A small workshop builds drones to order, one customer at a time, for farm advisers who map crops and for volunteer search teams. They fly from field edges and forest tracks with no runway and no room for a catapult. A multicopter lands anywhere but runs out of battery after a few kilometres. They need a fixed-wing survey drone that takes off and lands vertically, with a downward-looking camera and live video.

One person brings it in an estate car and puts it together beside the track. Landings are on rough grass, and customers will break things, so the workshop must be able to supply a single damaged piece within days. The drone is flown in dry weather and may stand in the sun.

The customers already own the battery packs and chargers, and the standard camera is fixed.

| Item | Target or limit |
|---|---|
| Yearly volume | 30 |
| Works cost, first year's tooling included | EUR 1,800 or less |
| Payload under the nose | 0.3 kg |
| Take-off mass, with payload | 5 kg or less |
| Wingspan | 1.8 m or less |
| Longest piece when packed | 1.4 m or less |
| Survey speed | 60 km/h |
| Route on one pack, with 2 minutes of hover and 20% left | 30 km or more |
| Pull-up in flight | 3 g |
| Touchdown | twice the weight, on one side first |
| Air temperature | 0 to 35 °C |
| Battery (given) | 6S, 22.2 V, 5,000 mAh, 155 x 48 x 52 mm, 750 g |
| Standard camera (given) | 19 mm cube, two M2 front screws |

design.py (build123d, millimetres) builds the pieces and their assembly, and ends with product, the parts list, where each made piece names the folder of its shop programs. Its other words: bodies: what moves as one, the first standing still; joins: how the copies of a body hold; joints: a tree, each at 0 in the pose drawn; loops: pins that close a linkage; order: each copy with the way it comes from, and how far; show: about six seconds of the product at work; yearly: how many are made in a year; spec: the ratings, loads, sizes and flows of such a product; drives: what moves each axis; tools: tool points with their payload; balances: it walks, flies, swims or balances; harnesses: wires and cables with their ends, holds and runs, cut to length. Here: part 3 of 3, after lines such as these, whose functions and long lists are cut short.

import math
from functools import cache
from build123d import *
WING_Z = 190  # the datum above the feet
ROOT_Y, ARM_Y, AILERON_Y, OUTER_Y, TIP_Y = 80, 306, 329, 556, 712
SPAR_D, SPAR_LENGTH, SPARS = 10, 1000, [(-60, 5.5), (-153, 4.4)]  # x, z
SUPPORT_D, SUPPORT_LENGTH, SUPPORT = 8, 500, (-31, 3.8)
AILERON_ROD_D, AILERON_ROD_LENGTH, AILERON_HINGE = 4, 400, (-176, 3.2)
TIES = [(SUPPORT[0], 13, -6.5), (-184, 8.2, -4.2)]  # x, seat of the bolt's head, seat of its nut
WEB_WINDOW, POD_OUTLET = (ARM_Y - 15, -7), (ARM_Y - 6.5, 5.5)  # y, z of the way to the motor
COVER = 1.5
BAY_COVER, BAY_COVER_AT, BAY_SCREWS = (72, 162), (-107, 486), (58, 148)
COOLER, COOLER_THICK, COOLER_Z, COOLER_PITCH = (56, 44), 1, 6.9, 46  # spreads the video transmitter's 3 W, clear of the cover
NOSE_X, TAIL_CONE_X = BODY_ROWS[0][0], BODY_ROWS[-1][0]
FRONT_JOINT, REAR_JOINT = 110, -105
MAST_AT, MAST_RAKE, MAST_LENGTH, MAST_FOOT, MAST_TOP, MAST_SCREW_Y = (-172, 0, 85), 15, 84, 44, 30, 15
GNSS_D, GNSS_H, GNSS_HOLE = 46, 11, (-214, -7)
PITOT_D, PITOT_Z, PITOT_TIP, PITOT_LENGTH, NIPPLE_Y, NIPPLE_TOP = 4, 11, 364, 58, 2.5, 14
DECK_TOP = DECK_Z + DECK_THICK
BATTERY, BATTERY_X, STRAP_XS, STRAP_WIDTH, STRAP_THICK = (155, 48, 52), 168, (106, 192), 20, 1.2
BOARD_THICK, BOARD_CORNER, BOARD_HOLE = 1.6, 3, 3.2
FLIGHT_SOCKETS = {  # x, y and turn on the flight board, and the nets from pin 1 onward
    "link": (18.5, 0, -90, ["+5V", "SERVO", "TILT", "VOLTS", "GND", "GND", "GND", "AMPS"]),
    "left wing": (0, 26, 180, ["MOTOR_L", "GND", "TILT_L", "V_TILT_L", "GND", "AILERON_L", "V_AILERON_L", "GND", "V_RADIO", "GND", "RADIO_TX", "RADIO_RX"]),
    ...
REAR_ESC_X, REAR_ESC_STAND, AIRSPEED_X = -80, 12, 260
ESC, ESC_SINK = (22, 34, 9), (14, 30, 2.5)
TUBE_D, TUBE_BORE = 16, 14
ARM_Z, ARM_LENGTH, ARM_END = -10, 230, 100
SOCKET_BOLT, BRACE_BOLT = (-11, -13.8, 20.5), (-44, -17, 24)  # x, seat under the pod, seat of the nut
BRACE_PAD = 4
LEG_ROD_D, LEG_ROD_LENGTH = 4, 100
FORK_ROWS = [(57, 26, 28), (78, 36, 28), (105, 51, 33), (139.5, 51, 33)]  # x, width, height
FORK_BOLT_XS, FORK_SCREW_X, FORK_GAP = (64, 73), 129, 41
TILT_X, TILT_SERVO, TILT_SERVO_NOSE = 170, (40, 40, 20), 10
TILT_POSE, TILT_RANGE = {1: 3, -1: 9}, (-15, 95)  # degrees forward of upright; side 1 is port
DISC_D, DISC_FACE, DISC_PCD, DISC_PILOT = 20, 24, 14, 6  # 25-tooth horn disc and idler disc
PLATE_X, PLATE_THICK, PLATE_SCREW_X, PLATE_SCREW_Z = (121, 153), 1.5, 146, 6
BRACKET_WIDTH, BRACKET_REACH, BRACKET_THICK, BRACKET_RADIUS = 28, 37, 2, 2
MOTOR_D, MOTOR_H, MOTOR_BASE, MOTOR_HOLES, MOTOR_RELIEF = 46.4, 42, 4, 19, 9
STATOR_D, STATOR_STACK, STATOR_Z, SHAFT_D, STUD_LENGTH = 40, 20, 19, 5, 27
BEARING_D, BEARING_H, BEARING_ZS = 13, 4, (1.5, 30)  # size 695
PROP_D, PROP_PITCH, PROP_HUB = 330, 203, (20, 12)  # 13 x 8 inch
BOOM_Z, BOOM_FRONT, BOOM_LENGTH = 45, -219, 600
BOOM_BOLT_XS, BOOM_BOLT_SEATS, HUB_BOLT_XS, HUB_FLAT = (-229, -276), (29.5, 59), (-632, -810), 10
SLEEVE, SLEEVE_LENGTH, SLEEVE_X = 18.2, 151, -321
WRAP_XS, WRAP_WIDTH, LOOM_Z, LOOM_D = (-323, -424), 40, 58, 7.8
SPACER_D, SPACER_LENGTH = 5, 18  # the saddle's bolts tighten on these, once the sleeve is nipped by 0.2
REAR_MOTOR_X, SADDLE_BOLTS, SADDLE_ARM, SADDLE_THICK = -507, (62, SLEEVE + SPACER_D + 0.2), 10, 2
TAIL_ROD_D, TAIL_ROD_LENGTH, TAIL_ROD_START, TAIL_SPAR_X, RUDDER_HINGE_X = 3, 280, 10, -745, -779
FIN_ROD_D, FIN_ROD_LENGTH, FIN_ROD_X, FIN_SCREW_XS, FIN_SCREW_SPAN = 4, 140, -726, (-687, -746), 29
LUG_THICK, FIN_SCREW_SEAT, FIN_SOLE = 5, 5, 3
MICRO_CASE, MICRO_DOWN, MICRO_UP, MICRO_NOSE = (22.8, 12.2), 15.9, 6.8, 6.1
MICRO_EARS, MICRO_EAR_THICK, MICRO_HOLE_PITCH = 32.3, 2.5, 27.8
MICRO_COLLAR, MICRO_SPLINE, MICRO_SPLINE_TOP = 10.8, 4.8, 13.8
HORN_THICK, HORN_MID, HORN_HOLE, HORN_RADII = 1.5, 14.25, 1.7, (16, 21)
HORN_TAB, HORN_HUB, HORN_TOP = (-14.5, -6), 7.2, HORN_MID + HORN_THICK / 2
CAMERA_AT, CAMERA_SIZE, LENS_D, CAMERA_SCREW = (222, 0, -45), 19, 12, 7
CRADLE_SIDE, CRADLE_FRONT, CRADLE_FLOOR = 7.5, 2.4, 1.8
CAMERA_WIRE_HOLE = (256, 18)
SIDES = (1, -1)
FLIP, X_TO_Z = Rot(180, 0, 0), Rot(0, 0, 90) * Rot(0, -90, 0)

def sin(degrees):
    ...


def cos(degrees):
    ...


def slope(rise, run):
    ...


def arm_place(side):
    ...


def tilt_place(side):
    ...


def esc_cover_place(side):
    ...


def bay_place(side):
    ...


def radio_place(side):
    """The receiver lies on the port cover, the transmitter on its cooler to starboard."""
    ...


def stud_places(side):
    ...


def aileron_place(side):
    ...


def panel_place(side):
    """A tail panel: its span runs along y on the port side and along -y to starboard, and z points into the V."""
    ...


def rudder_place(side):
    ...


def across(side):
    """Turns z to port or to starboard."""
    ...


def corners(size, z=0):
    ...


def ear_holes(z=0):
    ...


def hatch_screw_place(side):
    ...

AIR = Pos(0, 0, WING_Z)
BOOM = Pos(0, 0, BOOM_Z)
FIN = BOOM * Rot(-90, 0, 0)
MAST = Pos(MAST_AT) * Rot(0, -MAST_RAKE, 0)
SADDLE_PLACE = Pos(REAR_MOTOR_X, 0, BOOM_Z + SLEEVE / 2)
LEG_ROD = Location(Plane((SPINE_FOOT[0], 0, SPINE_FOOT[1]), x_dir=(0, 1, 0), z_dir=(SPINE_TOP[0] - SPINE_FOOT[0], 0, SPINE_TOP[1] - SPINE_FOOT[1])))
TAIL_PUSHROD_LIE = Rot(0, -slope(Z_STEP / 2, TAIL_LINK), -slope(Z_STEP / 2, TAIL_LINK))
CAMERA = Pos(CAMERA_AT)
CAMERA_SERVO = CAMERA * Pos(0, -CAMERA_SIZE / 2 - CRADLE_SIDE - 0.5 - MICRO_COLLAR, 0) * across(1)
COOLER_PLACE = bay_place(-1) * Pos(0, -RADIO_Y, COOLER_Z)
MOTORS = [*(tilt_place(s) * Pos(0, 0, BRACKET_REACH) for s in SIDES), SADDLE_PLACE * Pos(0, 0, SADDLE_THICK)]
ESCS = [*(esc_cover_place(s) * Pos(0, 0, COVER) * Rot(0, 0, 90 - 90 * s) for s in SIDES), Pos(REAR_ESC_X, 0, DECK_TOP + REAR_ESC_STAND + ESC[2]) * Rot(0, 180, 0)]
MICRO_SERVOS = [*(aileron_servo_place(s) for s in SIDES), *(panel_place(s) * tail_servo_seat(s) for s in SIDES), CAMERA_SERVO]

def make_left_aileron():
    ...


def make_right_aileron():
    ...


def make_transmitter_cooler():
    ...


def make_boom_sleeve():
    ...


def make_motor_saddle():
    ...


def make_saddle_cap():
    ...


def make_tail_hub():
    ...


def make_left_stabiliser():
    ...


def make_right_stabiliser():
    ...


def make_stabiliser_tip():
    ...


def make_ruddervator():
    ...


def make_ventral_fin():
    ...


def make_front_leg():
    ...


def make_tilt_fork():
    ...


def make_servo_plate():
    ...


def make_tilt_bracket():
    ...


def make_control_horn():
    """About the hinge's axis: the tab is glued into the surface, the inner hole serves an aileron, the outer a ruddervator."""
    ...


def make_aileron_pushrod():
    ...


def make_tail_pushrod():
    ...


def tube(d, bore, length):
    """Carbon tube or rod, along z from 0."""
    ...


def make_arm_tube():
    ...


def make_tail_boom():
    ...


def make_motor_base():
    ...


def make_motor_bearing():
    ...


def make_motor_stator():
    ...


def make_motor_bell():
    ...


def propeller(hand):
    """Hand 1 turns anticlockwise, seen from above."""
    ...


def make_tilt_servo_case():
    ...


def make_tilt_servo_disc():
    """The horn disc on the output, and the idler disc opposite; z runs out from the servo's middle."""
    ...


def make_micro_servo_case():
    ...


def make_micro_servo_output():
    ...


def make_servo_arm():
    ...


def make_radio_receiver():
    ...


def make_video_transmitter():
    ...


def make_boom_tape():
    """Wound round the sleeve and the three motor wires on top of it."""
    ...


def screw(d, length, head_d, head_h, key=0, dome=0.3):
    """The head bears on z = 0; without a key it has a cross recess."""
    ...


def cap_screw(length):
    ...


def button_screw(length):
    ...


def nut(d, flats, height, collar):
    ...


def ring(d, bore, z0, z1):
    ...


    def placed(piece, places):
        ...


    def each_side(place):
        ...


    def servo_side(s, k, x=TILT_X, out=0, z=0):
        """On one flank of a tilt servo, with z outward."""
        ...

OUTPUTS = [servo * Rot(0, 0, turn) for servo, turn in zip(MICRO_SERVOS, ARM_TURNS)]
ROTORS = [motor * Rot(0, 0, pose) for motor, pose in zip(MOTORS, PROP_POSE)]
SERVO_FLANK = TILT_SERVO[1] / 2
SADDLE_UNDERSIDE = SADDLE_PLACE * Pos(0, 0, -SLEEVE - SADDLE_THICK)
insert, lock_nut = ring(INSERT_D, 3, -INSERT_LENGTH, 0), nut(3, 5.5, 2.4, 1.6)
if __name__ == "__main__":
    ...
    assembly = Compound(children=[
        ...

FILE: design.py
        *placed(button_screw(6), [bay_place(s) * c * FLIP for s in SIDES for c in corners(BAY_SCREWS)]),  # Bay screw
        AIR * radio_place(1) * make_radio_receiver(),  # Radio receiver-1
        AIR * COOLER_PLACE * make_transmitter_cooler(),  # Transmitter cooler-1
        *placed(screw(2.2, 6.5, 4.2, 1.8, 0, 0.8), [COOLER_PLACE * Pos(k * COOLER_PITCH / 2, 0, COOLER_THICK) for k in SIDES]),  # Cooler screw
        AIR * radio_place(-1) * make_video_transmitter(),  # Video transmitter-1
        AIR * aileron_place(1) * make_left_aileron(),  # Left aileron-1
        AIR * aileron_place(-1) * make_right_aileron(),  # Right aileron-1
        *placed(tube(AILERON_ROD_D, 0, AILERON_ROD_LENGTH), [Pos(AILERON_HINGE[0], s * TIP_Y, AILERON_HINGE[1]) * across(-s) for s in SIDES]),  # Aileron rod

        *placed(make_micro_servo_case(), MICRO_SERVOS),  # Micro servo case
        *placed(make_micro_servo_output(), OUTPUTS),  # Micro servo output
        *placed(make_servo_arm(), OUTPUTS),  # Servo arm
        *placed(screw(2, 5, 4, 1.6, 0, 0.8), [place * Pos(0, 0, HORN_TOP) for place in OUTPUTS[:4]]),  # Spline screw
        AIR * CAMERA_SERVO * Pos(0, 0, HORN_TOP + CRADLE_FLOOR) * screw(2, 6, 4, 1.6, 0, 0.8),  # Cradle screw-1
        *placed(screw(2.2, 9.5, 4.2, 1.8, 0, 0.8), [servo * hole for servo in MICRO_SERVOS[:4] for hole in ear_holes(MICRO_EAR_THICK)] + [CAMERA_SERVO * hole * FLIP for hole in ear_holes()]),  # Ear screw
        *placed(make_control_horn(), [place * across(k) * Pos(0, 0, -HORN_THICK / 2) for k, places in ((1, each_side(aileron_place)), (-1, each_side(rudder_place))) for place in places]),  # Control horn
        *placed(make_aileron_pushrod(), [aileron_place(s) * Pos(0, 0, -HORN_RADII[0]) * Rot(90 + 90 * s, 0, 0) for s in SIDES]),  # Aileron pushrod
        *placed(make_tail_pushrod(), [rudder_place(s) * Pos(0, 0, HORN_RADII[1]) * TAIL_PUSHROD_LIE for s in SIDES]),  # Tail pushrod

        *placed(make_arm_tube(), each_side(arm_place)),  # Arm tube
        *placed(cap_screw(40), [arm_place(s) * Pos(SOCKET_BOLT[0], 0, SOCKET_BOLT[1]) * FLIP for s in SIDES]),  # Pod bolt
        *placed(cap_screw(50), [arm_place(s) * Pos(BRACE_BOLT[0], 0, BRACE_BOLT[1] - BRACE_PAD) * FLIP for s in SIDES]),  # Brace bolt
        *placed(lock_nut, [arm_place(s) * Pos(x, 0, seat) * Rot(0, 0, 30) for s in SIDES for x, _, seat in (SOCKET_BOLT, BRACE_BOLT)]),  # Pod nut
        *placed(make_front_leg(), each_side(arm_place)),  # Front leg
        *placed(tube(LEG_ROD_D, 0, LEG_ROD_LENGTH), [arm_place(s) * LEG_ROD for s in SIDES]),  # Leg rod
        *placed(make_tilt_fork(), each_side(arm_place)),  # Tilt fork
        *placed(cap_screw(35), [arm_place(s) * Pos(x, 0, -FORK_ROWS[0][2] / 2) * FLIP for s in SIDES for x in FORK_BOLT_XS]),  # Fork bolt
        *placed(lock_nut, [arm_place(s) * Pos(x, 0, FORK_ROWS[0][2] / 2) * Rot(0, 0, 30) for s in SIDES for x in FORK_BOLT_XS]),  # Fork nut
        *placed(make_tilt_servo_case(), [arm_place(s) * Pos(TILT_X, 0, 0) for s in SIDES]),  # Tilt servo case
        *placed(make_tilt_servo_disc(), [tilt_place(s) * across(s) for s in SIDES]),  # Tilt servo output
        *placed(make_tilt_servo_disc(), [tilt_place(s) * across(-s) for s in SIDES]),  # Tilt servo idler
        *placed(make_servo_plate(), [servo_side(s, k, FORK_SCREW_X, SERVO_FLANK) for s in SIDES for k in SIDES]),  # Servo plate
        *placed(screw(2, 8, 3.8, 2, 1.5), [servo_side(s, k, PLATE_SCREW_X, SERVO_FLANK + PLATE_THICK, j * PLATE_SCREW_Z) for s in SIDES for k in SIDES for j in SIDES]),  # Plate screw
        *placed(button_screw(10), [servo_side(s, k, FORK_SCREW_X, FORK_ROWS[-1][1] / 2) for s in SIDES for k in SIDES]),  # Cheek screw
        *placed(lock_nut, [servo_side(s, k, FORK_SCREW_X, SERVO_FLANK) * FLIP for s in SIDES for k in SIDES]),  # Cheek nut
        *placed(make_tilt_bracket(), each_side(tilt_place)),  # Tilt bracket
        *placed(screw(2.5, 5, 4.7, 1.4, 1.5, 1.2), [tilt_place(s) * across(k) * Rot(0, 0, a) * Pos(DISC_PCD / 2, 0, DISC_FACE + BRACKET_THICK) for s in SIDES for k in SIDES for a in range(0, 360, 90)]),  # Disc screw

        *placed(make_motor_base(), MOTORS),  # Motor base
        *placed(make_motor_stator(), MOTORS),  # Motor stator
        *placed(make_motor_bearing(), [motor * Pos(0, 0, z) for motor in MOTORS for z in BEARING_ZS]),  # Motor bearing
        *placed(make_motor_bell(), ROTORS),  # Motor bell
        *placed(button_screw(6), [motor * c * FLIP for motor in MOTORS[:2] for c in corners((MOTOR_HOLES, MOTOR_HOLES), -BRACKET_THICK)]),  # Front motor screw
        *placed(button_screw(6), [SADDLE_PLACE * c * FLIP for c in corners((MOTOR_HOLES, MOTOR_HOLES))]),  # Rear motor screw
        AIR * ROTORS[0] * Pos(0, 0, MOTOR_H) * propeller(-1),  # Clockwise propeller-1
        *placed(propeller(1), [rotor * Pos(0, 0, MOTOR_H) for rotor in ROTORS[1:]]),  # Anticlockwise propeller
        *placed(ring(10, 5.3, 0, 1), [rotor * Pos(0, 0, MOTOR_H + PROP_HUB[1]) for rotor in ROTORS]),  # Propeller washer
        *placed(nut(5, 8, 4.7, 1.5), [rotor * Pos(0, 0, MOTOR_H + PROP_HUB[1] + 1) for rotor in ROTORS]),  # Propeller nut

        AIR * BOOM * make_tail_boom(),  # Tail boom-1
        *placed(cap_screw(35), [Pos(x, 0, BOOM_BOLT_SEATS[0]) * FLIP for x in BOOM_BOLT_XS]),  # Boom bolt
        *placed(lock_nut, [Pos(x, 0, BOOM_BOLT_SEATS[1]) for x in BOOM_BOLT_XS]),  # Boom nut
        *placed(make_boom_sleeve(), [BOOM * Pos(SLEEVE_X - SLEEVE_LENGTH, 0, 0) * Rot(0, 0, turn) for turn in (180, 0)]),  # Boom sleeve
        *placed(make_boom_tape(), [BOOM * Pos(x, 0, 0) for x in WRAP_XS]),  # Boom tape
        AIR * SADDLE_PLACE * make_motor_saddle(),  # Motor saddle-1
        AIR * SADDLE_UNDERSIDE * make_saddle_cap(),  # Saddle cap-1
        *placed(ring(SPACER_D, 3.2, -SPACER_LENGTH / 2, SPACER_LENGTH / 2), [SADDLE_PLACE * c for c in corners(SADDLE_BOLTS, -SLEEVE / 2)]),  # Saddle spacer
        *placed(cap_screw(30), [SADDLE_PLACE * c for c in corners(SADDLE_BOLTS, SADDLE_THICK)]),  # Saddle bolt
        *placed(lock_nut, [SADDLE_UNDERSIDE * c * FLIP for c in corners(SADDLE_BOLTS)]),  # Saddle nut
        AIR * BOOM * make_tail_hub(),  # Tail hub-1
        *placed(button_screw(25), [BOOM * Pos(x, -HUB_FLAT, 0) * across(-1) for x in HUB_BOLT_XS]),  # Hub bolt
        *placed(lock_nut, [BOOM * Pos(x, HUB_FLAT, 0) * across(1) for x in HUB_BOLT_XS]),  # Hub nut
        AIR * panel_place(1) * make_left_stabiliser(),  # Left stabiliser-1
        AIR * panel_place(-1) * make_right_stabiliser(),  # Right stabiliser-1
        *placed(make_stabiliser_tip(), [panel_place(1), panel_place(-1) * FLIP]),  # Stabiliser tip
        *placed(make_ruddervator(), [rudder_place(1), rudder_place(-1) * FLIP]),  # Ruddervator
        *placed(tube(TAIL_ROD_D, 0, TAIL_ROD_LENGTH), [panel_place(s) * Pos(x, s * TAIL_ROD_START, 0) * across(s) for s in SIDES for x in (TAIL_SPAR_X, RUDDER_HINGE_X)]),  # Tail rod
        AIR * FIN * make_ventral_fin(),  # Ventral fin-1
        AIR * FIN * Pos(FIN_ROD_X, TAIL_ROD_START, 0) * across(1) * tube(FIN_ROD_D, 0, FIN_ROD_LENGTH),  # Fin rod-1
        *placed(screw(2.2, 9.5, 4.2, 1.8, 0, 0.8), [FIN * Pos(x, FIN_SCREW_SPAN, FIN_SCREW_SEAT) for x in FIN_SCREW_XS]),  # Fin screw
    ])


# ---------------------------------------------------------------- what it is made of, how it moves, how it goes together

X, Y, Z = Vector(1, 0, 0), Vector(0, 1, 0), Vector(0, 0, 1)
HANDS = ((1, 1, "left"), (2, -1, "right"))  # number of the copy, side, name
ROTOR_NAMES = ((1, "left rotor", "Clockwise propeller-1", "left head"), (2, "right rotor", "Anticlockwise propeller-1", "right head"), (3, "rear rotor", "Anticlockwise propeller-2", "airframe"))


def at(place, x=0, y=0, z=0):
    """A point of a place, in the product's frame."""
    return list((AIR * place * Pos(x, y, z)).position)


def spot(x, y, z):
    return [x, y, z + WING_Z]


def way(place, direction=Z):
    return list((place * Pos(direction)).position - place.position)


def lot(name, count, n=1):
    """The n-th lot of so many copies."""
    return [f"{name}-{(n - 1) * count + k + 1}" for k in range(count)]


def put(copies, direction=None, travel=30):
    step = {"put": [copies] if isinstance(copies, str) else copies}
    return step if direction is None else {**step, "from": list(direction), "travel": travel}


def laid(copies, how):
    return {**put(copies), "in_place": how}


def group(name, steps, direction, travel):
    return [{"group": name, "steps": steps}, put("@" + name, direction, travel)]


def made(material, finish, *names):
    return {name: {"folder": name.lower().replace(" ", "_"), "material": material, "finish": finish} for name in names}


def standard(size, *names, **more):
    return {name: {"bought": size, **more} for name in names}


def unit(sold_as, material, finish, grams, **more):
    return {"bought": sold_as, "material": material, "finish": finish, "grams": grams, **more}


def carbon(d, bore, length, work=""):
    kind = f"tube {d}/{bore}" if bore else f"rod {d}"
    return unit(f"carbon fibre {kind} x {length}{work}", "carbon fibre", "#1c1c1e plastic", round(1.55e-3 * math.pi / 4 * (d * d - bore * bore) * length, 1))


def tapped(d, pitch, start, end):
    return {"male": False, "d": d, "pitch": pitch, "from": start, "to": end}


WING_SECTIONS = ("wing root", "inner wing", "middle wing", "wing bay", "outer wing", "wing tip")
WHITE, DARK, BLACK = "#f1f0e8 plastic", "#4a4b49 plastic", "#1e1e20 plastic"
MOTOR = "brushless outrunner motor 4020, 640 KV, 22.2 V 50 A, shaft M5"
TILT_UNIT = "double-shaft digital servo 20 kg cm, 6 V 2.6 A, metal gears, with JST PH socket, horn and idler discs"
MICRO_UNIT = "micro servo 13 g, 6 V 0.8 A, metal gears, 0.18 N m, with arm and lead"

pieces = {
    **made("PLA", WHITE, "Nose", "Centre fuselage", "Rear fuselage", "Canopy front", "Canopy rear", "Rear hatch", "Mast", "Tail hub", "Stabiliser tip", "Ruddervator", "Ventral fin",
           *(f"{hand} {name}" for hand in ("Left", "Right") for name in (*WING_SECTIONS, "aileron", "stabiliser"))),
    **made("PETG", WHITE, "Left bay cover", "Right bay cover", "Tilt fork", "Boom sleeve"),
    **made("PETG", DARK, "Front leg", "Equipment deck", "Battery tray"),
    **made("PETG", BLACK, "Controller cover", "Camera mount", "Camera cradle"),
    **made("aluminium 5052-H32", "aluminium", "Tilt bracket"),
    **made("aluminium 5052-H32", "black anodised", "Servo plate", "Transmitter cooler"),
    **made("aluminium 6061-T6", "black anodised", "Motor saddle", "Saddle cap"),
    **made("aluminium 6061-T6", "aluminium", "Wing tie"),
    **made("ABS", WHITE, "Control horn"),
    **made("stainless steel 304", "stainless steel", "Aileron pushrod", "Tail pushrod"),
    **made("FR4", "green", "Power board", "Flight board"),
    "Arm tube": carbon(TUBE_D, TUBE_BORE, ARM_LENGTH, ", cross-drilled"),
    "Tail boom": carbon(TUBE_D, TUBE_BORE, BOOM_LENGTH, ", cross-drilled"),
    "Main spar": carbon(SPAR_D, SPAR_D - 2, SPAR_LENGTH),
    "Wing support": carbon(SUPPORT_D, SUPPORT_D - 2, SUPPORT_LENGTH),
    "Aileron rod": carbon(AILERON_ROD_D, 0, AILERON_ROD_LENGTH),
    "Leg rod": carbon(LEG_ROD_D, 0, LEG_ROD_LENGTH),
    "Tail rod": carbon(TAIL_ROD_D, 0, TAIL_ROD_LENGTH),
    "Fin rod": carbon(FIN_ROD_D, 0, FIN_ROD_LENGTH),
    "Motor base": unit(MOTOR, "aluminium 7075", "black anodised", 22, threads=[tapped(3, 0.5, list(c.position), list(c.position + Z * MOTOR_BASE)) for c in corners((MOTOR_HOLES, MOTOR_HOLES))]),
    "Motor stator": unit(MOTOR, "copper on silicon steel", "copper", 92),
    "Motor bearing": unit(MOTOR, "bearing steel", "steel", 2.4),
    "Motor bell": unit(MOTOR, "aluminium and steel", "black anodised", 66, threads=[{"male": True, "d": SHAFT_D, "pitch": 0.8, "from": [0, 0, MOTOR_H + 8], "to": [0, 0, MOTOR_H + STUD_LENGTH]}]),
    "Clockwise propeller": unit("propeller 13 x 8, clockwise", "PA6-GF30", BLACK, 24),
    "Anticlockwise propeller": unit("propeller 13 x 8, anticlockwise", "PA6-GF30", BLACK, 24),
    "Tilt servo case": unit(TILT_UNIT, "aluminium", "#9c2230 paint", 56, threads=[
        tapped(2, 0.4, *([PLATE_SCREW_X - TILT_X, s * (TILT_SERVO[1] / 2 - depth), k * PLATE_SCREW_Z] for depth in (0, 8))) for s in SIDES for k in SIDES]),
    **{name: unit(TILT_UNIT, "aluminium", "aluminium", 4, threads=[
        tapped(2.5, 0.45, *([DISC_PCD / 2 * cos(a), DISC_PCD / 2 * sin(a), DISC_FACE - depth] for depth in (0, 3.4))) for a in range(0, 360, 90)]) for name in ("Tilt servo output", "Tilt servo idler")},
    "Micro servo case": unit(MICRO_UNIT, "PA6-GF30", BLACK, 12),

    "Micro servo output": unit(MICRO_UNIT, "brass", "brass", 1, threads=[tapped(2, 0.4, [0, 0, MICRO_SPLINE_TOP], [0, 0, MICRO_SPLINE_TOP - 5])]),
    "Servo arm": unit(MICRO_UNIT, "PA6", BLACK, 0.3),
    "Speed controller": unit("brushless speed controller 6S 51 A, with current limit, thermal and low-voltage cut-back, heat sink, supply leads and solder pads", "FR4 and aluminium", "#3a3a3c plastic", 22),
    "Battery": unit("lithium polymer battery 6S 22.2 V 5000 mAh 30C, with anti-spark XT90 lead", "lithium polymer", "#27458c plastic", 750),
    "Battery strap": unit("hook-and-loop strap 20 x 250", "fabric", BLACK, 4),
    "Controller tie": unit("cable tie 2.5 x 160, nylon, 80 N", "pa66", BLACK, 0.4, flexible=True),
    "Board damper": unit("silicone gel anti-vibration grommet 8 x 10, bore 4, for a 6 mm hole in a 1.6 mm board", "silicone", "#3a78c8 plastic", 0.3),
    "Damper screw": unit("shoulder screw 4 x 10, M3, 12.9", "alloy steel 12.9", "blackened steel", 2.1, threads=[{"male": True, "d": 3, "pitch": 0.5, "from": [0, 0, 0], "to": [0, 0, -7]}]),
    "Saddle spacer": unit("aluminium round spacer M3 x 18, plain, outside 5", "aluminium", "black anodised", 0.6),
    "Balance stud": unit("nylon push-in stud 3 x 5, domed head 6", "PA6", "#b0282c plastic", 0.1),
    "Boom tape": unit("cloth tape 40 wide", "fabric", "#2e2e2c plastic", 2),
    "Canopy band": unit("rubber band, round cord 2.4", "rubber", "#a04a48 plastic", 1.5),
    "Satellite receiver": unit("GNSS receiver with compass, 5 V 0.1 A, with lead", "ABS", "#2e2e30 plastic", 24),
    "Radio receiver": unit("2.4 GHz control receiver, 5 V 0.1 A, with dipole", "FR4", BLACK, 4),
    "Video transmitter": unit("5.8 GHz video transmitter, 5 V 0.7 A, with aerial", "FR4 and aluminium", "black anodised", 14),
    "Airspeed sensor": unit("differential pressure sensor MS4525DO on a board, I2C, 5 V", "FR4", BLACK, 4),
    "Pitot tube": unit("pitot-static tube 4 x 58", "aluminium", "aluminium", 3),
    "Camera": unit("micro video camera 19 x 19, 5 V 0.2 A", "ABS and glass", BLACK, 10, threads=[
        tapped(2, 0.4, *([CAMERA_SIZE / 2 - depth, k * CAMERA_SCREW, k * CAMERA_SCREW] for depth in (0, 5))) for k in SIDES]),
    **standard("ISO4762 M3x35", "Front wing bolt", "Fork bolt", finish="blackened steel"),
    **standard("ISO4762 M3x30", "Rear wing bolt", "Saddle bolt", finish="blackened steel"),
    **standard("ISO4762 M3x35", "Boom bolt"),
    **standard("ISO4762 M3x40", "Pod bolt", finish="blackened steel"),
    **standard("ISO4762 M3x50", "Brace bolt", finish="blackened steel"),
    **standard("ISO4762 M2x6", "Camera screw"),
    **standard("ISO4762 M2x8", "Plate screw", finish="blackened steel"),
    **standard("ISO7380 M2.5x5", "Disc screw"),
    **standard("ISO7380 M3x6", "Bay screw", "Board screw", "Front motor screw", "Rear motor screw", finish="blackened steel"),
    **standard("ISO7380 M3x8", "Hatch screw", finish="blackened steel"),
    **standard("ISO7380 M3x10", "Mount screw", "Cheek screw"),
    **standard("ISO7380 M3x25", "Hub bolt"),
    **standard("ISO7045 M2x5", "Spline screw"),
    **standard("ISO7045 M2x6", "Cradle screw"),
    **standard("TAPPING 2.2x6.5", "Cover screw", "Cooler screw", finish="blackened steel"),
    **standard("TAPPING 2.2x9.5", "Ear screw", finish="blackened steel"),
    **standard("TAPPING 2.2x9.5", "Fin screw"),
    **standard("TAPPING 2.9x13", "Mast screw"),
    **standard("ISO10511 M3", "Root nut", "Pod nut", "Boom nut", "Hub nut", "Fork nut", "Cheek nut", "Saddle nut"),
    **standard("ISO7040 M5", "Propeller nut", finish="blackened steel"),
    **standard("ISO7089 M5", "Propeller washer", finish="blackened steel"),
    **standard("INSERT M3x4", "Hatch insert", "Deck insert", "Mount insert", "Bay insert"),
    **standard("ISO2338 2x6", "Dowel"),
    **standard("MAGNET 6x3", "Magnet"),
}

bodies = {"airframe": [], "camera": ["Camera-1", "Camera cradle-1", *lot("Camera screw", 2), "Micro servo output-5", "Servo arm-5", "Cradle screw-1"]}
joints = [{"name": "camera tilt", "type": "hinge", "on": "airframe", "moves": "camera", "at": at(CAMERA), "axis": Y, "range": [-10, 90]}]
MICRO_DRIVE = {"rated": 0.06, "peak": 0.18, "speed": 600}
drives = [{"joint": "camera tilt", "by": ["Micro servo case-5", "Micro servo output-5"], **MICRO_DRIVE}]
loops = []
# Shells are bonded with cyanoacrylate; wing controllers, radios and sensors sit on double-sided tape (thermal tape under the transmitter) and peel off
glued = [("Centre fuselage-1", ["Nose-1", "Rear fuselage-1", "Equipment deck-1", "Battery tray-1", "Wing tie-1", *lot("Dowel", 4)]),
         ("Nose-1", ["Battery tray-1", "Pitot tube-1", *lot("Magnet", 2)]), ("Rear fuselage-1", ["Equipment deck-1", "Wing tie-2"]),
         ("Canopy front-1", ["Canopy rear-1", *lot("Magnet", 2, 2)]), ("Mast-1", ["Satellite receiver-1"]),
         ("Battery tray-1", ["Airspeed sensor-1"]), ("Tail boom-1", lot("Boom sleeve", 2)), ("Ventral fin-1", ["Tail hub-1", "Fin rod-1"])]
# The knurled inserts are melted in with an iron
pressed = [("Equipment deck-1", lot("Deck insert", 6)), ("Nose-1", lot("Mount insert", 2)), ("Rear fuselage-1", lot("Hatch insert", 2))]

for n, s, hand in HANDS:
    Hand = hand.title()
    bodies[f"{hand} head"] = [f"Tilt bracket-{n}", f"Tilt servo output-{n}", f"Tilt servo idler-{n}", *lot("Disc screw", 8, n), f"Motor base-{n}", f"Motor stator-{n}", *lot("Motor bearing", 2, n), *lot("Front motor screw", 4, n)]
    joints.append({"name": f"{hand} tilt", "type": "hinge", "on": "airframe", "moves": f"{hand} head", "at": at(tilt_place(s)), "axis": Y, "range": [end - TILT_POSE[s] for end in TILT_RANGE]})
    drives.append({"joint": f"{hand} tilt", "by": [f"Tilt servo case-{n}", f"Tilt servo output-{n}"], "rated": 0.7, "peak": 2, "speed": 375})

    # A servo's arm, its pushrod and the surface's horn close a loop. The ball joints are Z-bends, which turn and rock in their holes
    for name, k, surface, link, hinge, radius, throw in ((f"{hand} aileron", n, f"{Hand} aileron-1", f"Aileron pushrod-{n}", aileron_place(s), -HORN_RADII[0], 35),
                                                         (f"{hand} ruddervator", n + 2, f"Ruddervator-{n}", f"Tail pushrod-{n}", rudder_place(s), HORN_RADII[1], 51)):
        servo, flat = MICRO_SERVOS[k - 1], k == n
        pin = at(servo, 0, -s * HORN_RADII[0] if flat else s * HORN_RADII[0], HORN_MID)
        bodies.update({name: [surface, f"Control horn-{k}"], f"{name} arm": [f"Micro servo output-{k}", f"Servo arm-{k}", f"Spline screw-{k}"], f"{name} pushrod": [link]})
        joints += [{"name": f"{name} servo", "type": "hinge", "on": "airframe", "moves": f"{name} arm", "at": at(servo, z=MICRO_COLLAR), "axis": Y if flat else way(servo, Z * -s), "range": [-throw, throw]},
                   {"name": f"{name} link", "type": "ball", "on": f"{name} arm", "moves": f"{name} pushrod", "at": pin, "axis": way(servo),
                    "range": {"tilt": [-5, 5], "lean": [-5, 5], "turn": [-throw - 6, throw + 6]}},
                   {"name": name, "type": "hinge", "on": "airframe", "moves": name, "at": at(hinge), "axis": way(hinge, Y), "range": [-35, 35] if flat else [-38, 38]}]
        loops.append({"between": [f"{name} pushrod", name], "at": at(hinge, z=radius), "axis": way(hinge, Y), "type": "ball"})
        drives.append({"joint": f"{name} servo", "by": [f"Micro servo case-{k}", f"Micro servo output-{k}"], **MICRO_DRIVE})
        glued.append((surface, [f"Control horn-{k}"]))

    glued += [*((f"{Hand} {inner}-1", [f"{Hand} {outer}-1"]) for inner, outer in zip(WING_SECTIONS, WING_SECTIONS[1:])),
              (f"Controller cover-{n}", [f"Speed controller-{n}"]), ("Left bay cover-1", ["Radio receiver-1"]) if s > 0 else ("Transmitter cooler-1", ["Video transmitter-1"]),
              *((f"{Hand} {section}-1", [stud]) for section, stud in zip(WING_SECTIONS, lot("Balance stud", 2, n))),
              (f"Front leg-{n}", [f"Leg rod-{n}"]), (f"{Hand} stabiliser-1", ["Tail hub-1", f"Stabiliser tip-{n}", lot("Tail rod", 2, n)[0]]),
              *((host, lot("Tail rod", 2, n)) for host in ("Tail hub-1", f"Stabiliser tip-{n}"))]
    pressed += [(f"{Hand} wing bay-1", lot("Bay insert", 4, n)[n % 2::2]), (f"{Hand} outer wing-1", lot("Bay insert", 4, n)[n - 1::2])]

for n, name, prop, carrier in ROTOR_NAMES:  # 640 rpm a volt is 0.015 N m an ampere, and 14,200 rpm at 22.2 V
    bodies[name] = [f"Motor bell-{n}", prop, f"Propeller washer-{n}", f"Propeller nut-{n}"]
    joints.append({"name": name, "type": "hinge", "on": carrier, "moves": name, "at": at(MOTORS[n - 1], z=STATOR_Z), "axis": way(MOTORS[n - 1])})
    drives.append({"joint": name, "by": [f"Motor stator-{n}", f"Motor bell-{n}"], "rated": 0.32, "peak": 0.7, "speed": 85000})

# The ties are a stretched rubber band, hook-and-loop straps and a cable tie, and the boom's tape sticks by itself
# Screws in the motors, the tilt servos and their discs, and the dampers' screws, are set with thread lock
joins = [*([copy, host, how] for how, lots in (("glue", glued), ("press", pressed)) for host, copies in lots for copy in copies),
         ["Magnet-1", "Magnet-3", "magnet"], ["Magnet-2", "Magnet-4", "magnet"], ["Canopy band-1", "Nose-1", "tie"],
         *([strap, held, "tie"] for strap in lot("Battery strap", 2) for held in ("Battery-1", "Battery tray-1")),
         *(["Controller tie-1", held, "tie"] for held in ("Speed controller-3", "Equipment deck-1")),
         *([tape, "Boom sleeve-1", "glue"] for tape in lot("Boom tape", 2))]


def motor(n):
    return [f"Motor base-{n}", f"Motor stator-{n}", *lot("Motor bearing", 2, n), f"Motor bell-{n}"]


def micro_servo(k):
    return [f"Micro servo case-{k}", f"Micro servo output-{k}"]


def wing_steps(n, s, hand):
    """A wing is built and wired on the bench: its harness goes through the short inner section first, and the others slide over its ends."""
    Hand, below = hand.title(), way(bay_place(s), -Z)
    wing = [put(f"{Hand} inner wing-1"), put(f"{Hand} wing root-1", Y * -s), put(lot("Balance stud", 2, n), way(stud_places(s)[0], -Z)), put(f"Wing support-{n}", Y * s, 100),
            put(f"{Hand} middle wing-1", Y * s, 410), put(f"{Hand} wing bay-1", Y * s, 320), put(f"{Hand} aileron-1", -X),
            put(f"Aileron rod-{n}", Y * s, 250), put(f"Control horn-{n}", -Z), put(f"{Hand} outer wing-1", Y * s, 160), put(f"{Hand} wing tip-1", Y * s), put(lot("Bay insert", 4, n), below),
            put(f"Arm tube-{n}", X, 150), put(lot("Pod nut", 2, n), Z), put(f"Pod bolt-{n}", -Z, 50),
            *group(f"{hand} leg", [put(f"Front leg-{n}"), put(f"Leg rod-{n}", way(LEG_ROD, -Z), 115)], X, 100), put(f"Brace bolt-{n}", -Z, 52),
            put(f"Tilt fork-{n}", X, 50), put(lot("Fork bolt", 2, n), -Z, 40), put(lot("Fork nut", 2, n), Z), *head_steps(n, s, hand), *closing_steps(n, s, hand)]
    return [*group(f"{hand} wing", wing, Y * s, 430), put(lot("Root nut", 2, n), -Z), put([f"Front wing bolt-{n}", f"Rear wing bolt-{n}"], Z, 45)]


def head_steps(n, s, hand):
    up = Vector(way(tilt_place(s)))
    flanks = [(2 * n - 1, Y), (2 * n, -Y)]
    servo = [put([f"Tilt servo case-{n}", f"Tilt servo output-{n}", f"Tilt servo idler-{n}"]), *(put(copies, out) for k, out in flanks for copies in (f"Servo plate-{k}", lot("Plate screw", 2, k)))]
    bracket = [put(f"Tilt bracket-{n}"), put(motor(n), up), put(lot("Front motor screw", 4, n), -up, 60)]
    return [*group(f"{hand} tilt servo", servo, X, 30), *(step for k, out in flanks for step in (put(f"Cheek screw-{k}", out), put(f"Cheek nut-{k}", -out, 8))),
            *group(f"{hand} motor", bracket, up, 40), *(put(lot("Disc screw", 4, k), out) for k, out in flanks)]


def tail_servo_steps(n, s, hand):
    up = way(panel_place(s))
    return [put(micro_servo(n + 2), up, 20), put(lot("Ear screw", 2, n + 2), up, 10)]


def tail_panel_steps(n, s, hand):
    out, up = way(panel_place(s), Y * s), way(panel_place(s))
    return [put(lot("Tail rod", 2, n), out), put(f"{hand.title()} stabiliser-1", out, 280), put(f"Ruddervator-{n}", out, 260), put(f"Stabiliser tip-{n}", out, 40), put(f"Control horn-{n + 2}", up, 10),
            put(f"Servo arm-{n + 2}", up, 8), put(f"Spline screw-{n + 2}", up, 8), laid(f"Tail pushrod-{n}", "threaded")]


def tail_steps():
    """Boom and tail are built on the bench; the servos' leads are pushed down the open boom before any bolt crosses it."""
    saddle = [put("Motor saddle-1"), put(motor(3), Z), put(lot("Rear motor screw", 4), -Z)]
    return [put("Tail boom-1"), put("Boom sleeve-1", -X, 510), put("Boom sleeve-2", -X, 360), put("Tail hub-1", -X, 210), *(step for hand in HANDS for step in tail_servo_steps(*hand)),
            put(lot("Hub bolt", 2), -Y), put(lot("Hub nut", 2), Y, 8), put("Fin rod-1", -Z), put("Ventral fin-1", -Z, 140), put(lot("Fin screw", 2), Y),
            *(step for hand in HANDS for step in tail_panel_steps(*hand)),
            *group("rear motor", saddle, Z, 30), put(lot("Saddle bolt", 4), Z, 45), put(lot("Saddle spacer", 4), -Z), put("Saddle cap-1", -Z), put(lot("Saddle nut", 4), -Z)]


def closing_steps(n, s, hand):
    """Each unit is wired outside its hatch: the speed controller, and the aileron servo with the radio."""
    # A pushrod is hooked into its horn, and the loose servo arm is swung onto its other end before the arm's screw goes in
    below, out = way(bay_place(s), -Z), way(MICRO_SERVOS[n - 1])
    controller = [put(f"Controller cover-{n}"), put(f"Speed controller-{n}", way(esc_cover_place(s)))]
    servo = [put(micro_servo(n)), put(f"Servo arm-{n}", out), put(f"Spline screw-{n}", out)]
    radio = [put("Radio receiver-1", Z)] if s > 0 else [put(copies, way(COOLER_PLACE)) for copies in ("Transmitter cooler-1", lot("Cooler screw", 2), "Video transmitter-1")]
    bay = [put(f"{hand.title()} bay cover-1"), *group(f"{hand} aileron servo", servo, Z, 30), put(lot("Ear screw", 2, n), out, 10), *radio]
    return [*group(f"{hand} controller", controller, way(esc_cover_place(s), -Z), 30), put(lot("Cover screw", 2, n), way(esc_cover_place(s), -Z)),
            *group(f"{hand} bay", bay, below, 30), laid(f"Aileron pushrod-{n}", "threaded"), put(lot("Bay screw", 4, n), below)]


order = [
    put("Centre fuselage-1"), put(lot("Dowel", 2), X), put(lot("Dowel", 2, 2), -X),
    *group("deck", [put("Equipment deck-1"), put(lot("Deck insert", 6), Z), put("Speed controller-3", Z), laid("Controller tie-1", "tied"),
                    *group("autopilot", [put("Flight board-1"), put(lot("Board damper", 4), Z)], Z, 30), put(lot("Damper screw", 4), Z)], -X, 170),
    *group("tray", [put("Battery tray-1"), put("Airspeed sensor-1", Z)], X, 70),
    # The pitot, with its hoses on, goes through the nose from inside.
    *group("nose", [put("Pitot tube-1"), put("Nose-1", X, 260), put(lot("Mount insert", 2), -Z), put(lot("Magnet", 2), Z)], X, 160),
    *group("tail cone", [put("Rear fuselage-1"), put(lot("Hatch insert", 2), way(hatch_screw_place(1)))], -X, 60),
    {**put("Power board-1"), "path": [[4, 0, 0], [0, 0, 8], [110, 0, 0], [0, 0, 110]]}, put(lot("Board screw", 2), Z, 110),
    put(lot("Wing tie", 2), Y, 200), put(lot("Main spar", 2), Y, 600),
    *group("tail", tail_steps(), -X, 110), put(lot("Boom nut", 2), Z), put(lot("Boom bolt", 2), -Z, 80),
    *group("camera", [put("Camera mount-1"), put(["Micro servo case-5", "Micro servo output-5"], -Y), put(lot("Ear screw", 2, 5), -Y), put("Servo arm-5", Y), put("Camera cradle-1", Y), put("Cradle screw-1", Y), put("Camera-1", -X, 40), put(lot("Camera screw", 2), X)], -Z, 30),
    put(lot("Mount screw", 2), -Z),
    *(step for hand in HANDS for step in wing_steps(*hand)),
    laid(lot("Boom tape", 2), "wound"), put("Battery-1", Z, 120), laid(lot("Battery strap", 2), "threaded"),
    *group("rear hatch", [put("Rear hatch-1"), put("Mast-1", way(MAST)), put(lot("Mast screw", 2), way(MAST, -Z)), put("Satellite receiver-1", way(MAST))], Z, 40), put(lot("Hatch screw", 2), way(hatch_screw_place(1))),
    # The band is stretched over the nose
    *group("canopy", [put("Canopy front-1"), put("Canopy rear-1", -X), put(lot("Magnet", 2, 2), -Z)], Z, 80), laid("Canopy band-1", "wound"),
    *(put(copy, way(MOTORS[n - 1])) for n, _, prop, _ in ROTOR_NAMES for copy in (prop, f"Propeller washer-{n}", f"Propeller nut-{n}")),
]


#
# Rails       22.2 V   battery, XT90 and shunt on the power board; 5 A in cruise, 31 A in the hover, 36 A in the climb, 108 A for seconds (the pack gives 150)
#             TILT     6 V 5 A, converter on the power board, behind a 3 A fuse of its own and ahead of the rotors' fuses
#             SERVO    6 V 5 A, likewise
#             +5V      5 V 5 A, likewise; the processor's 3.3 V comes from this or from SERVO, whichever is alive
#             VBUS     5 V 0.5 A, from the USB set-up socket; it feeds the processor's 3.3 V alone, 0.15 A
#             V_...    each supply that leaves the flight board has a resettable fuse, sized for its wire and plug
# Battery     charged outside the aircraft; no fuse lies in the common path; when it runs low the autopilot lands, and the controllers cut off last
# Rotors      each has a 40 A fuse, an XT60 outlet (root, wing and rear supply), a 51 A controller, three phases (wing, motor, rear motor) and a signal (root, wing, rear signal)
# Limits      unchecked, a propeller would draw 75 A standing still: each controller's limit is set to 36 A of supply, which is 47 A in the winding, 0.7 N m and 32 N of thrust
# Servos      tilt: TILT and a pulse (root, wing); aileron (root, wing), ruddervator (tail), camera (nose): SERVO and a pulse
# Sensors     airspeed (nose) and compass (mast) on I2C, satellites on a serial port (mast); inertia and height on the flight board
# Radios      control receiver on a serial port (left wing); the camera's video (nose) goes to the transmitter (right wing), which stays on low power until the aircraft is armed
# Stop        the radio's stop switch ends the motors' signals; on loss of the link it returns and lands; the battery's plug is the isolator
# Transport   a wing is drawn 40 mm off, and its two plug pairs part in the gap; boom and tail unplug under the rear hatch

PHASES = ("U", "V", "W")
PHASE_AMPS, SUPPLY_AMPS = 21, 12  # of a rotor at its rated torque: in the winding, and from the battery
SERVO_PLUGS = {**{n: (f"{hand.title()} bay cover-1", bay_place(s) * Pos(19, -46 * s, COVER + 2) * across(-s) * Rot(0, 0, 90)) for n, s, hand in HANDS},
               5: ("Battery tray-1", Pos(CAMERA_WIRE_HOLE[0], -14.5, DECK_TOP) * Rot(0, 0, 90))}
ROOT_PLUG_XS = {"XT60": -86, "Micro-Fit 2x6": -124}  # in the slot of the root ribs
COLOURS = {"GND": "black", "+5V": "red", "SERVO": "red", "TILT": "red", "SCL": "green", "SDA": "blue", "VIDEO": "yellow"}
UNIT_PINS = {"airspeed": (1, 4, 2, 3)}  # its JST GH socket is a Pixhawk DS-009 I2C port: 1 supply, 2 SCL, 3 SDA, 4 ground
WIRED_AFTER = "Mount screw-2"  # the fuselage's harnesses


def colour(net):
    return "red" if net.startswith("V_") else COLOURS.get(net, "white")


def socket(name, **more):
    return {"board": "Flight board-1", "ref": f"J{list(FLIGHT_SOCKETS).index(name) + 1}", **more}


def lead(copy, place, point, out, row, pitch, by="solder"):
    return {"on": copy, "by": by, "at": at(place, *point), "out": way(place, out), "row": way(place, row), "pitch": pitch}


def controller_lead(n, x, end, pitch, by):
    """In a wing the leads rise from the controller, clear of the hatch's frame."""
    rise = 20 if n < 3 else 0
    return lead(f"Speed controller-{n}", ESCS[n - 1], (x, end * ESC[1] / 2, ESC[2] - 2.4), Y * end * cos(rise) + Z * sin(rise), X, pitch, by)


def servo_lead(k):
    return lead(f"Micro servo case-{k}", MICRO_SERVOS[k - 1], (MICRO_NOSE, 0, -9.5), X, Y, 1.2, "lead")


def servo_plug(k, facing=1):
    """Half of the plug pair at which a micro servo comes off its harness; facing -1 is the servo's half."""
    copy, place = SERVO_PLUGS[k]
    return {"on": copy, "by": "PicoBlade 3", "at": at(place), "out": way(place, Z * facing), "row": way(place, Y), "keyed": "each reaches only its own servo"}


def servo_harness(name, k, pulse, mate, after, *steps):
    return {"name": f"{name} servo lead", "after": after, "ends": {"servo": servo_lead(k), "plug": {**servo_plug(k, -1), "mates": mate}}, "runs": [run("servo", *steps, "plug")],
            "wires": [[net, f"servo.{pin}", f"plug.{pin}", f"AWG26 {colour(net)} silicone", 0.3] for pin, net in enumerate((pulse, f"V_{pulse}", "GND"), 1)]}


def root_plug(kind, copy, s, facing, **more):
    """Half of a plug pair at a wing's root; facing 1 is the wing's half."""
    return {"on": copy, "by": kind, "at": spot(ROOT_PLUG_XS[kind], s * ROOT_Y, 3), "out": list(Y * s * facing), "row": list(X), "keyed": "each reaches only its own side", **more}


def motor_plug(n, s, facing, **more):
    """Half of the plug pair on top of a fork; facing 1 is the motor's half."""
    (x0, _, low), (x1, _, high) = FORK_ROWS[1:3]
    top = arm_place(s) * Pos((x0 + x1) / 2, 0, (low + high) / 4) * Rot(0, -slope((high - low) / 2, x1 - x0), 0)
    return {**lead(f"Tilt fork-{n}", top, (5, -5.5 * s, 4.3), X * facing, Y, 5.5, "MR60"), **more}


def hold(how, copy, point, along):
    return {**({"tie": copy} if how == "tie" else {"by": how, "on": copy}), "at": spot(*point), "along": list(along)}


def breakout(point, along):
    return {"at": spot(*point), "along": list(along)}


def run(*steps, cover=None):
    via = [spot(*step) if isinstance(step, tuple) else step for step in steps]
    return {"via": via, "cover": cover} if cover else via


def signals(name, start, *units):
    """Hands out the pins of a socket in turn; a unit is its end, its number of wires, their size and its current."""
    pins = iter(enumerate(FLIGHT_SOCKETS[name][-1], 1))
    return [[net, f"{start}.{pin}", f"{end}.{k}", f"{size} {colour(net)} silicone", amps if colour(net) in ("red", "black") else 0.01]
            for end, count, size, amps in units for k, (pin, net) in zip(UNIT_PINS.get(end, range(1, count + 1)), pins)]


def phases(shade):
    return [[phase, f"phases.{k}", f"motor.{k}", f"AWG14 {shade} silicone", PHASE_AMPS] for k, phase in enumerate(PHASES, 1)]


def supply(name, n, after, source, load, *steps):
    return {"name": name, "after": after, "ends": {"source": source, "load": load}, "runs": [run("source", *steps, "load")],
            "wires": [[net, f"source.{pin}", f"load.{pin}", f"AWG12 {colour(net)} silicone", SUPPLY_AMPS] for pin, net in enumerate(("GND", f"V_ROTOR_{n}"), 1)]}


def outlet(n):
    return {"board": "Power board-1", "ref": f"J{n + 1}", "keyed": "all three outlets are alike"}


def wing_harnesses(n, s, hand):
    def sided(*points):
        return [(x, s * y, z) for x, y, z in points]

    name, Hand, radio = f"{hand} wing", hand.title(), "Radio receiver-1" if s > 0 else "Video transmitter-1"
    root = f"{Hand} wing root-1"
    ends = {"plug": root_plug("Micro-Fit 2x6", root, s, 1, after=root, mates=f"{Hand} root.plug"), "controller": controller_lead(n, -8 * s, -1, 2, "solder"), "phases": controller_lead(n, 0, 1, 6, "solder"),
            "tilt": lead(f"Tilt servo case-{n}", arm_place(s), (TILT_X + TILT_SERVO_NOSE - TILT_SERVO[0], -10 * s, 4), -X, Y, 2, "JST PH 3"), "aileron": servo_plug(n),
            "motor": motor_plug(n, s, -1, fitted_in_place=True, after=f"Tilt fork-{n}", mates=f"{Hand} motor.phases"), "radio": lead(radio, radio_place(s), (0, -11, 1.2), -Y, X, 2)}
    holds = {"root": breakout((-126, s * 116, 7), Y * s), "split": breakout((-100, s * 236, 5), Y * s), "bay": breakout((-86, s * 406, 4), Y * s),
             "collar": {**hold("tie", f"Front leg-{n}", (51, s * 298.5, 6.4), X), "after": f"Tilt fork-{n}"}}
    runs = [run("plug", 30, "root"), run("root", 42, *sided((-123, 134, 12)), "controller"), run("root", 145, *sided((-138, 145, 6), (-138, 190, 6)), "split"), run("phases", 62, "split"),
            run("split", 203, *sided((-92, 272, 0), (-78, 288, -6), (SPARS[0][0], *WEB_WINDOW), (SUPPORT[0], *WEB_WINDOW), (-19, 292, -2), (-8, 296.5, 5), (3, *POD_OUTLET), (12, *POD_OUTLET)), "collar", cover="ties"), run("collar", 31, "motor"),
            run("collar", 105, *sided((70, 287, 9), (92, 285, 9), (110, 287, 9), (121, 294, -2)), "tilt"),
            run("split", 180, *sided((-106, 275, 8), (-104, ARM_Y, 8), (-88, 390, 6)), "bay", cover="ties"), run("bay", 62, *sided((-104, 414, 8), (-100, 424, 2)), "aileron"),
            run("bay", 118, *sided((-79, 440, 5), (-80, 470, 5), (-88, 484, 4)), at(radio_place(s), 3 * s, -24, 2), "radio")]
    wires = signals(name, "plug", ("controller", 2, "AWG26", 0.01), ("tilt", 3, "AWG24", 1), ("aileron", 3, "AWG26", 0.3), ("radio", 4, "AWG26", 0.7 if s < 0 else 0.1))
    return [{"name": name.capitalize(), "after": f"{Hand} inner wing-1", "ends": ends, "holds": holds, "runs": runs, "wires": wires + phases("red")},
            {"name": f"{Hand} motor", "after": f"Disc screw-{8 * n}", "wires": phases("red"),
             "ends": {"phases": motor_plug(n, s, 1, mates=f"{Hand} wing.motor"), "motor": lead(f"Motor base-{n}", MOTORS[n - 1], (STATOR_D / 2, 0, 2), X, Y, 3.7, "lead")},
             "holds": {"servo": hold("tie", f"Tilt servo case-{n}", (144, s * ARM_Y, -25), (cos(12), 0, -sin(12)))},
             "runs": [run("phases", 60, *sided((120, 303, 6), (123, 305, -8), (130, ARM_Y, -21)), "servo", 138, *sided((188, ARM_Y, -24), (211, ARM_Y, -4), (211, ARM_Y, 20)), "motor")]},
            {"name": f"{Hand} root", "after": WIRED_AFTER, "wires": [[net, pin.replace("plug", "board"), pin, *rest] for net, pin, _, *rest in wires],
             "ends": {"board": socket(name, keyed="each reaches only its own side"), "plug": root_plug("Micro-Fit 2x6", "Rear fuselage-1", s, -1, mates=f"{Hand} wing.plug")},
             "runs": [run("board", 95, *sided((-121, 28, 34), (-123, 42, 38), (-124, 50, 14)), "plug")]},
            servo_harness(f"{Hand} aileron", n, f"AILERON_{Hand[0]}", f"{Hand} wing.aileron", f"Ear screw-{2 * n}", 52, *sided((-91, 468, 2))),
            supply(f"{Hand} root supply", n, WIRED_AFTER, outlet(n), root_plug("XT60", "Centre fuselage-1", s, -1, mates=f"{Hand} wing supply.source"), 160, *sided((-18, 18, 60), (-44, 34, 56), (-68, 42, 24), (-83, 52, 7))),
            supply(f"{Hand} wing supply", n, f"@{hand} controller", root_plug("XT60", root, s, 1, mates=f"{Hand} root supply.load"), controller_lead(n, 4 * s, -1, 5, "lead"), 66, *sided((-92, 122, 9)))]


def tail_harness(n, s, hand):
    """The servo's own lead, sleeved, down the boom to the flight board."""
    duct = [at(panel_place(s), x, s * span, z) for x, span, z in ((-696, 20, -1.5), (-684, 7.5, -0.5))]
    boom = [(-668, s * 2.5, BOOM_Z), (HUB_BOLT_XS[0], s * 2, BOOM_Z - 3.8), (-450, s * 2.5, BOOM_Z - 2), *((x, s * 4.2, BOOM_Z) for x in reversed(BOOM_BOLT_XS)), (-210, s * 3, BOOM_Z)]
    return {"name": f"{hand.title()} tail", "after": f"Micro servo case-{n + 2}", "wires": signals(f"{hand} tail", "board", ("servo", 3, "AWG26", 0.3)),
            "ends": {"servo": servo_lead(n + 2), "board": socket(f"{hand} tail", after="@tail", keyed="red braid to port, green to starboard")},
            "runs": [run("servo", 625, *duct, *boom, (-162, s * 4, BOOM_Z), (-143, s * 4.3, 30), "board", cover="red braid" if s > 0 else "green braid")]}


harnesses = [
    {"name": "Battery lead", "after": "Battery strap-1",
     "ends": {"board": {"board": "Power board-1", "ref": "J1"}, "pack": lead("Battery-1", Pos(BATTERY_X, 0, DECK_TOP), (-BATTERY[0] / 2, 0, BATTERY[2] - 6), Vector(-0.8, 0, 0.6), Y, 7, "lead")},
     "runs": [run("board", 80, (47, 5, 54), (62, 2, 62), "pack")],
     "wires": [[net, f"board.{pin}", f"pack.{pin}", f"AWG10 {shade} silicone", 3 * SUPPLY_AMPS] for pin, net, shade in ((1, "GND", "black"), (2, "VBAT", "red"))]},
    {"name": "Board link", "after": WIRED_AFTER, "ends": {"board": socket("link"), "power": {"board": "Power board-1", "ref": "J5"}},
     "holds": {"strap": hold("tape", "Wing tie-1", (TIES[0][0], -42, 6.4), X)},
     "runs": [run("board", 110, (-96, -2, 38), (-72, -16, 32), (-52, -36, 16), "strap", 95, (-10, -42, 14), (8, -34, 36), (22, -26, 36), "power")], "wires": signals("link", "board", ("power", 8, "AWG22", 2))},
    *(harness for hand in HANDS for harness in (*wing_harnesses(*hand), tail_harness(*hand))),
    supply("Rear supply", 3, WIRED_AFTER, outlet(3), controller_lead(3, 4, -1, 5, "lead"), 165, (-24, -2, 60), (-58, -12, 62), (-82, -34, 42), (-85, -38, 20)),
    {"name": "Rear signal", "after": WIRED_AFTER, "ends": {"board": socket("rear controller"), "controller": controller_lead(3, -8, -1, 2, "solder")},
     "runs": [run("board", 90, (-130, -36, 18), (-100, -32, 20), (-84, -26, 22), (-72, -27, 15), "controller")], "wires": signals("rear controller", "board", ("controller", 2, "AWG26", 0.01))},
    {"name": "Rear motor", "after": WIRED_AFTER,
     "ends": {"phases": controller_lead(3, 0, 1, 6, "bullet"), "motor": lead("Motor base-3", MOTORS[2], (STATOR_D / 2, 0, 2), X, Y, 3.7, "lead")},
     "holds": {f"tape {k}": {"by": f"Boom tape-{k}", "after": "Boom tape-1", **breakout((x - WRAP_WIDTH / 2, 0, LOOM_Z), -X)} for k, x in enumerate(WRAP_XS, 1)},
     "runs": [run("phases", 310, (-84, 45, 18), (-104, 44, 42), (-160, 32, 54), (-229, 14, 55), (-276, 12.5, 55), (-302, 2, LOOM_Z), (TAIL_CONE_X, 0, LOOM_Z), "tape 1", 103, "tape 2", 44, "motor")], "wires": phases("black")},
    servo_harness("Camera", 5, "CRADLE", "Nose.servo", WIRED_AFTER, 65, (248, -33, -40), (CAMERA_WIRE_HOLE[0], -CAMERA_WIRE_HOLE[1], -20)),
    {"name": "Nose", "after": WIRED_AFTER,
     "ends": {"board": socket("nose", fitted_in_place=True), "servo": servo_plug(5), "camera": lead("Camera-1", CAMERA, (0, CAMERA_SIZE / 2, 0), Y, X, 1, "JST SH 3"),
              "airspeed": lead("Airspeed sensor-1", Pos(AIRSPEED_X, 0, DECK_TOP), (-9, 0, BOARD_THICK), Z, Y, 1.25, "JST GH 4")},
     "holds": {"wall": hold("tape", "Centre fuselage-1", (-20, 59, 46), X), "bay": hold("tape", "Centre fuselage-1", (72, 59.5, 30), X), "nose": hold("tape", "Nose-1", (186, 50, 22), X), "split": breakout((252, 28, 22), (0.8, -0.6, 0))},
     "runs": [run("board", 120, (-100, 28, 34), (-66, 48, 46), "wall", 98, "bay", 122, (FRONT_JOINT, 48, 24), "nose", 73, (222, 40, 22), "split", cover="braid"), run("split", 55, (260, 14, 24), (254, 2, 16), "airspeed"),
              run("split", 115, (262, 20, 10), (*CAMERA_WIRE_HOLE, -18), (246, 27, -38), (228, 27, -45), "camera"),
              run("split", 95, (262, 12, 36), (257, -13, 34), "servo")],
     "wires": signals("nose", "board", ("servo", 3, "AWG26", 0.3), ("camera", 3, "AWG28", 0.2), ("airspeed", 4, "AWG28", 0.01))},
    {"name": "Mast", "after": "Battery strap-1",
     "ends": {"board": socket("satellite"), "receiver": lead("Satellite receiver-1", MAST, (-GNSS_D / 2, 0, MAST_LENGTH + 3), Vector(-0.6, 0, -0.8), Y, 0.4, "lead")},
     "holds": {"wall": hold("tape", "Rear fuselage-1", (-172, -43.5, 37), (-0.9, 0.2, 0.4))},
     "runs": [run("board", 56, (-143, -31, 28), "wall", 182, (-196, -36, 44), (-211, -17, 52), (*GNSS_HOLE, 73), (-226, -4, 115), "receiver")],
     "cables": [{"kind": "6x0.08 cable", "d": 3.2, "from": "board", "to": "receiver",
                 "cores": [[net, str(pin), str(pin), colour(net), 0.1] for pin, net in enumerate(FLIGHT_SOCKETS["satellite"][-1], 1)]}]},
    *({"name": name, "after": "Pitot tube-1",
       "ends": {"sensor": {"on": "Airspeed sensor-1", "by": "fitting", "at": spot(AIRSPEED_X, s * NIPPLE_Y, DECK_TOP + NIPPLE_TOP), "out": list(Z), "after": "@nose"},
                "probe": {"on": "Pitot tube-1", "by": "fitting", "at": spot(PITOT_TIP - PITOT_LENGTH, s * NIPPLE_Y, PITOT_Z), "out": list(-X)}},
       "runs": [run("sensor", 68, (272, s * NIPPLE_Y, 28), "probe")], "cables": [{"kind": "silicone hose", "d": 3.5, "from": "sensor", "to": "probe"}]} for name, s in (("Pitot hose", 1), ("Static hose", -1))),
]


def flying(turns, rear_turns, tilts, aileron=0, rudders=(0, 0), camera=0):
    """One moment of a flight: turns of the rotors so far, the tilts from upright, and the servos."""
    return {"left rotor": -360 * turns, "right rotor": 360 * turns, "rear rotor": 360 * rear_turns, "left tilt": tilts[0] - TILT_POSE[1], "right tilt": tilts[1] - TILT_POSE[-1],
            "left aileron servo": aileron, "right aileron servo": -aileron, "left ruddervator servo": rudders[0], "right ruddervator servo": rudders[1], "camera tilt": camera}


product = {
    "name": "Tilt tri-rotor VTOL survey drone",
    "yearly": 30,
    "pieces": pieces,
    "bodies": bodies,
    "joins": joins,
    "joints": joints,
    "loops": loops,
    "drives": drives,
    "harnesses": harnesses,
    "order": order,
    "balances": True,  # it flies; on the ground it rests on its two legs and the fin, 5 degrees nose up
    "tools": [{"on": "Camera mount-1", "at": at(CAMERA), "payload_kg": 0.3}],
    "show": [
        {"move": flying(3, 3, (-12, 14)), "seconds": 1, "steady": True},  # hover and yaw
        {"move": flying(9, 6, (90, 90), rudders=(25, 25)), "seconds": 1.8, "steady": True},  # transition: the rear rotor stops
        {"move": flying(12, 6, (90, 90), 30, (40, -40), 90), "seconds": 1, "steady": True},  # onto a survey line, camera down
        {"move": flying(15, 6, (90, 90), -30, (-40, 40), 90), "seconds": 1, "steady": True},
        {"move": flying(20, 11, (TILT_POSE[1], TILT_POSE[-1])), "seconds": 1.6, "steady": True},  # back to the hover
    ],
    "spec": {"size": [None, 1608, None], "grams": 4000, "volts": 22.2},
}
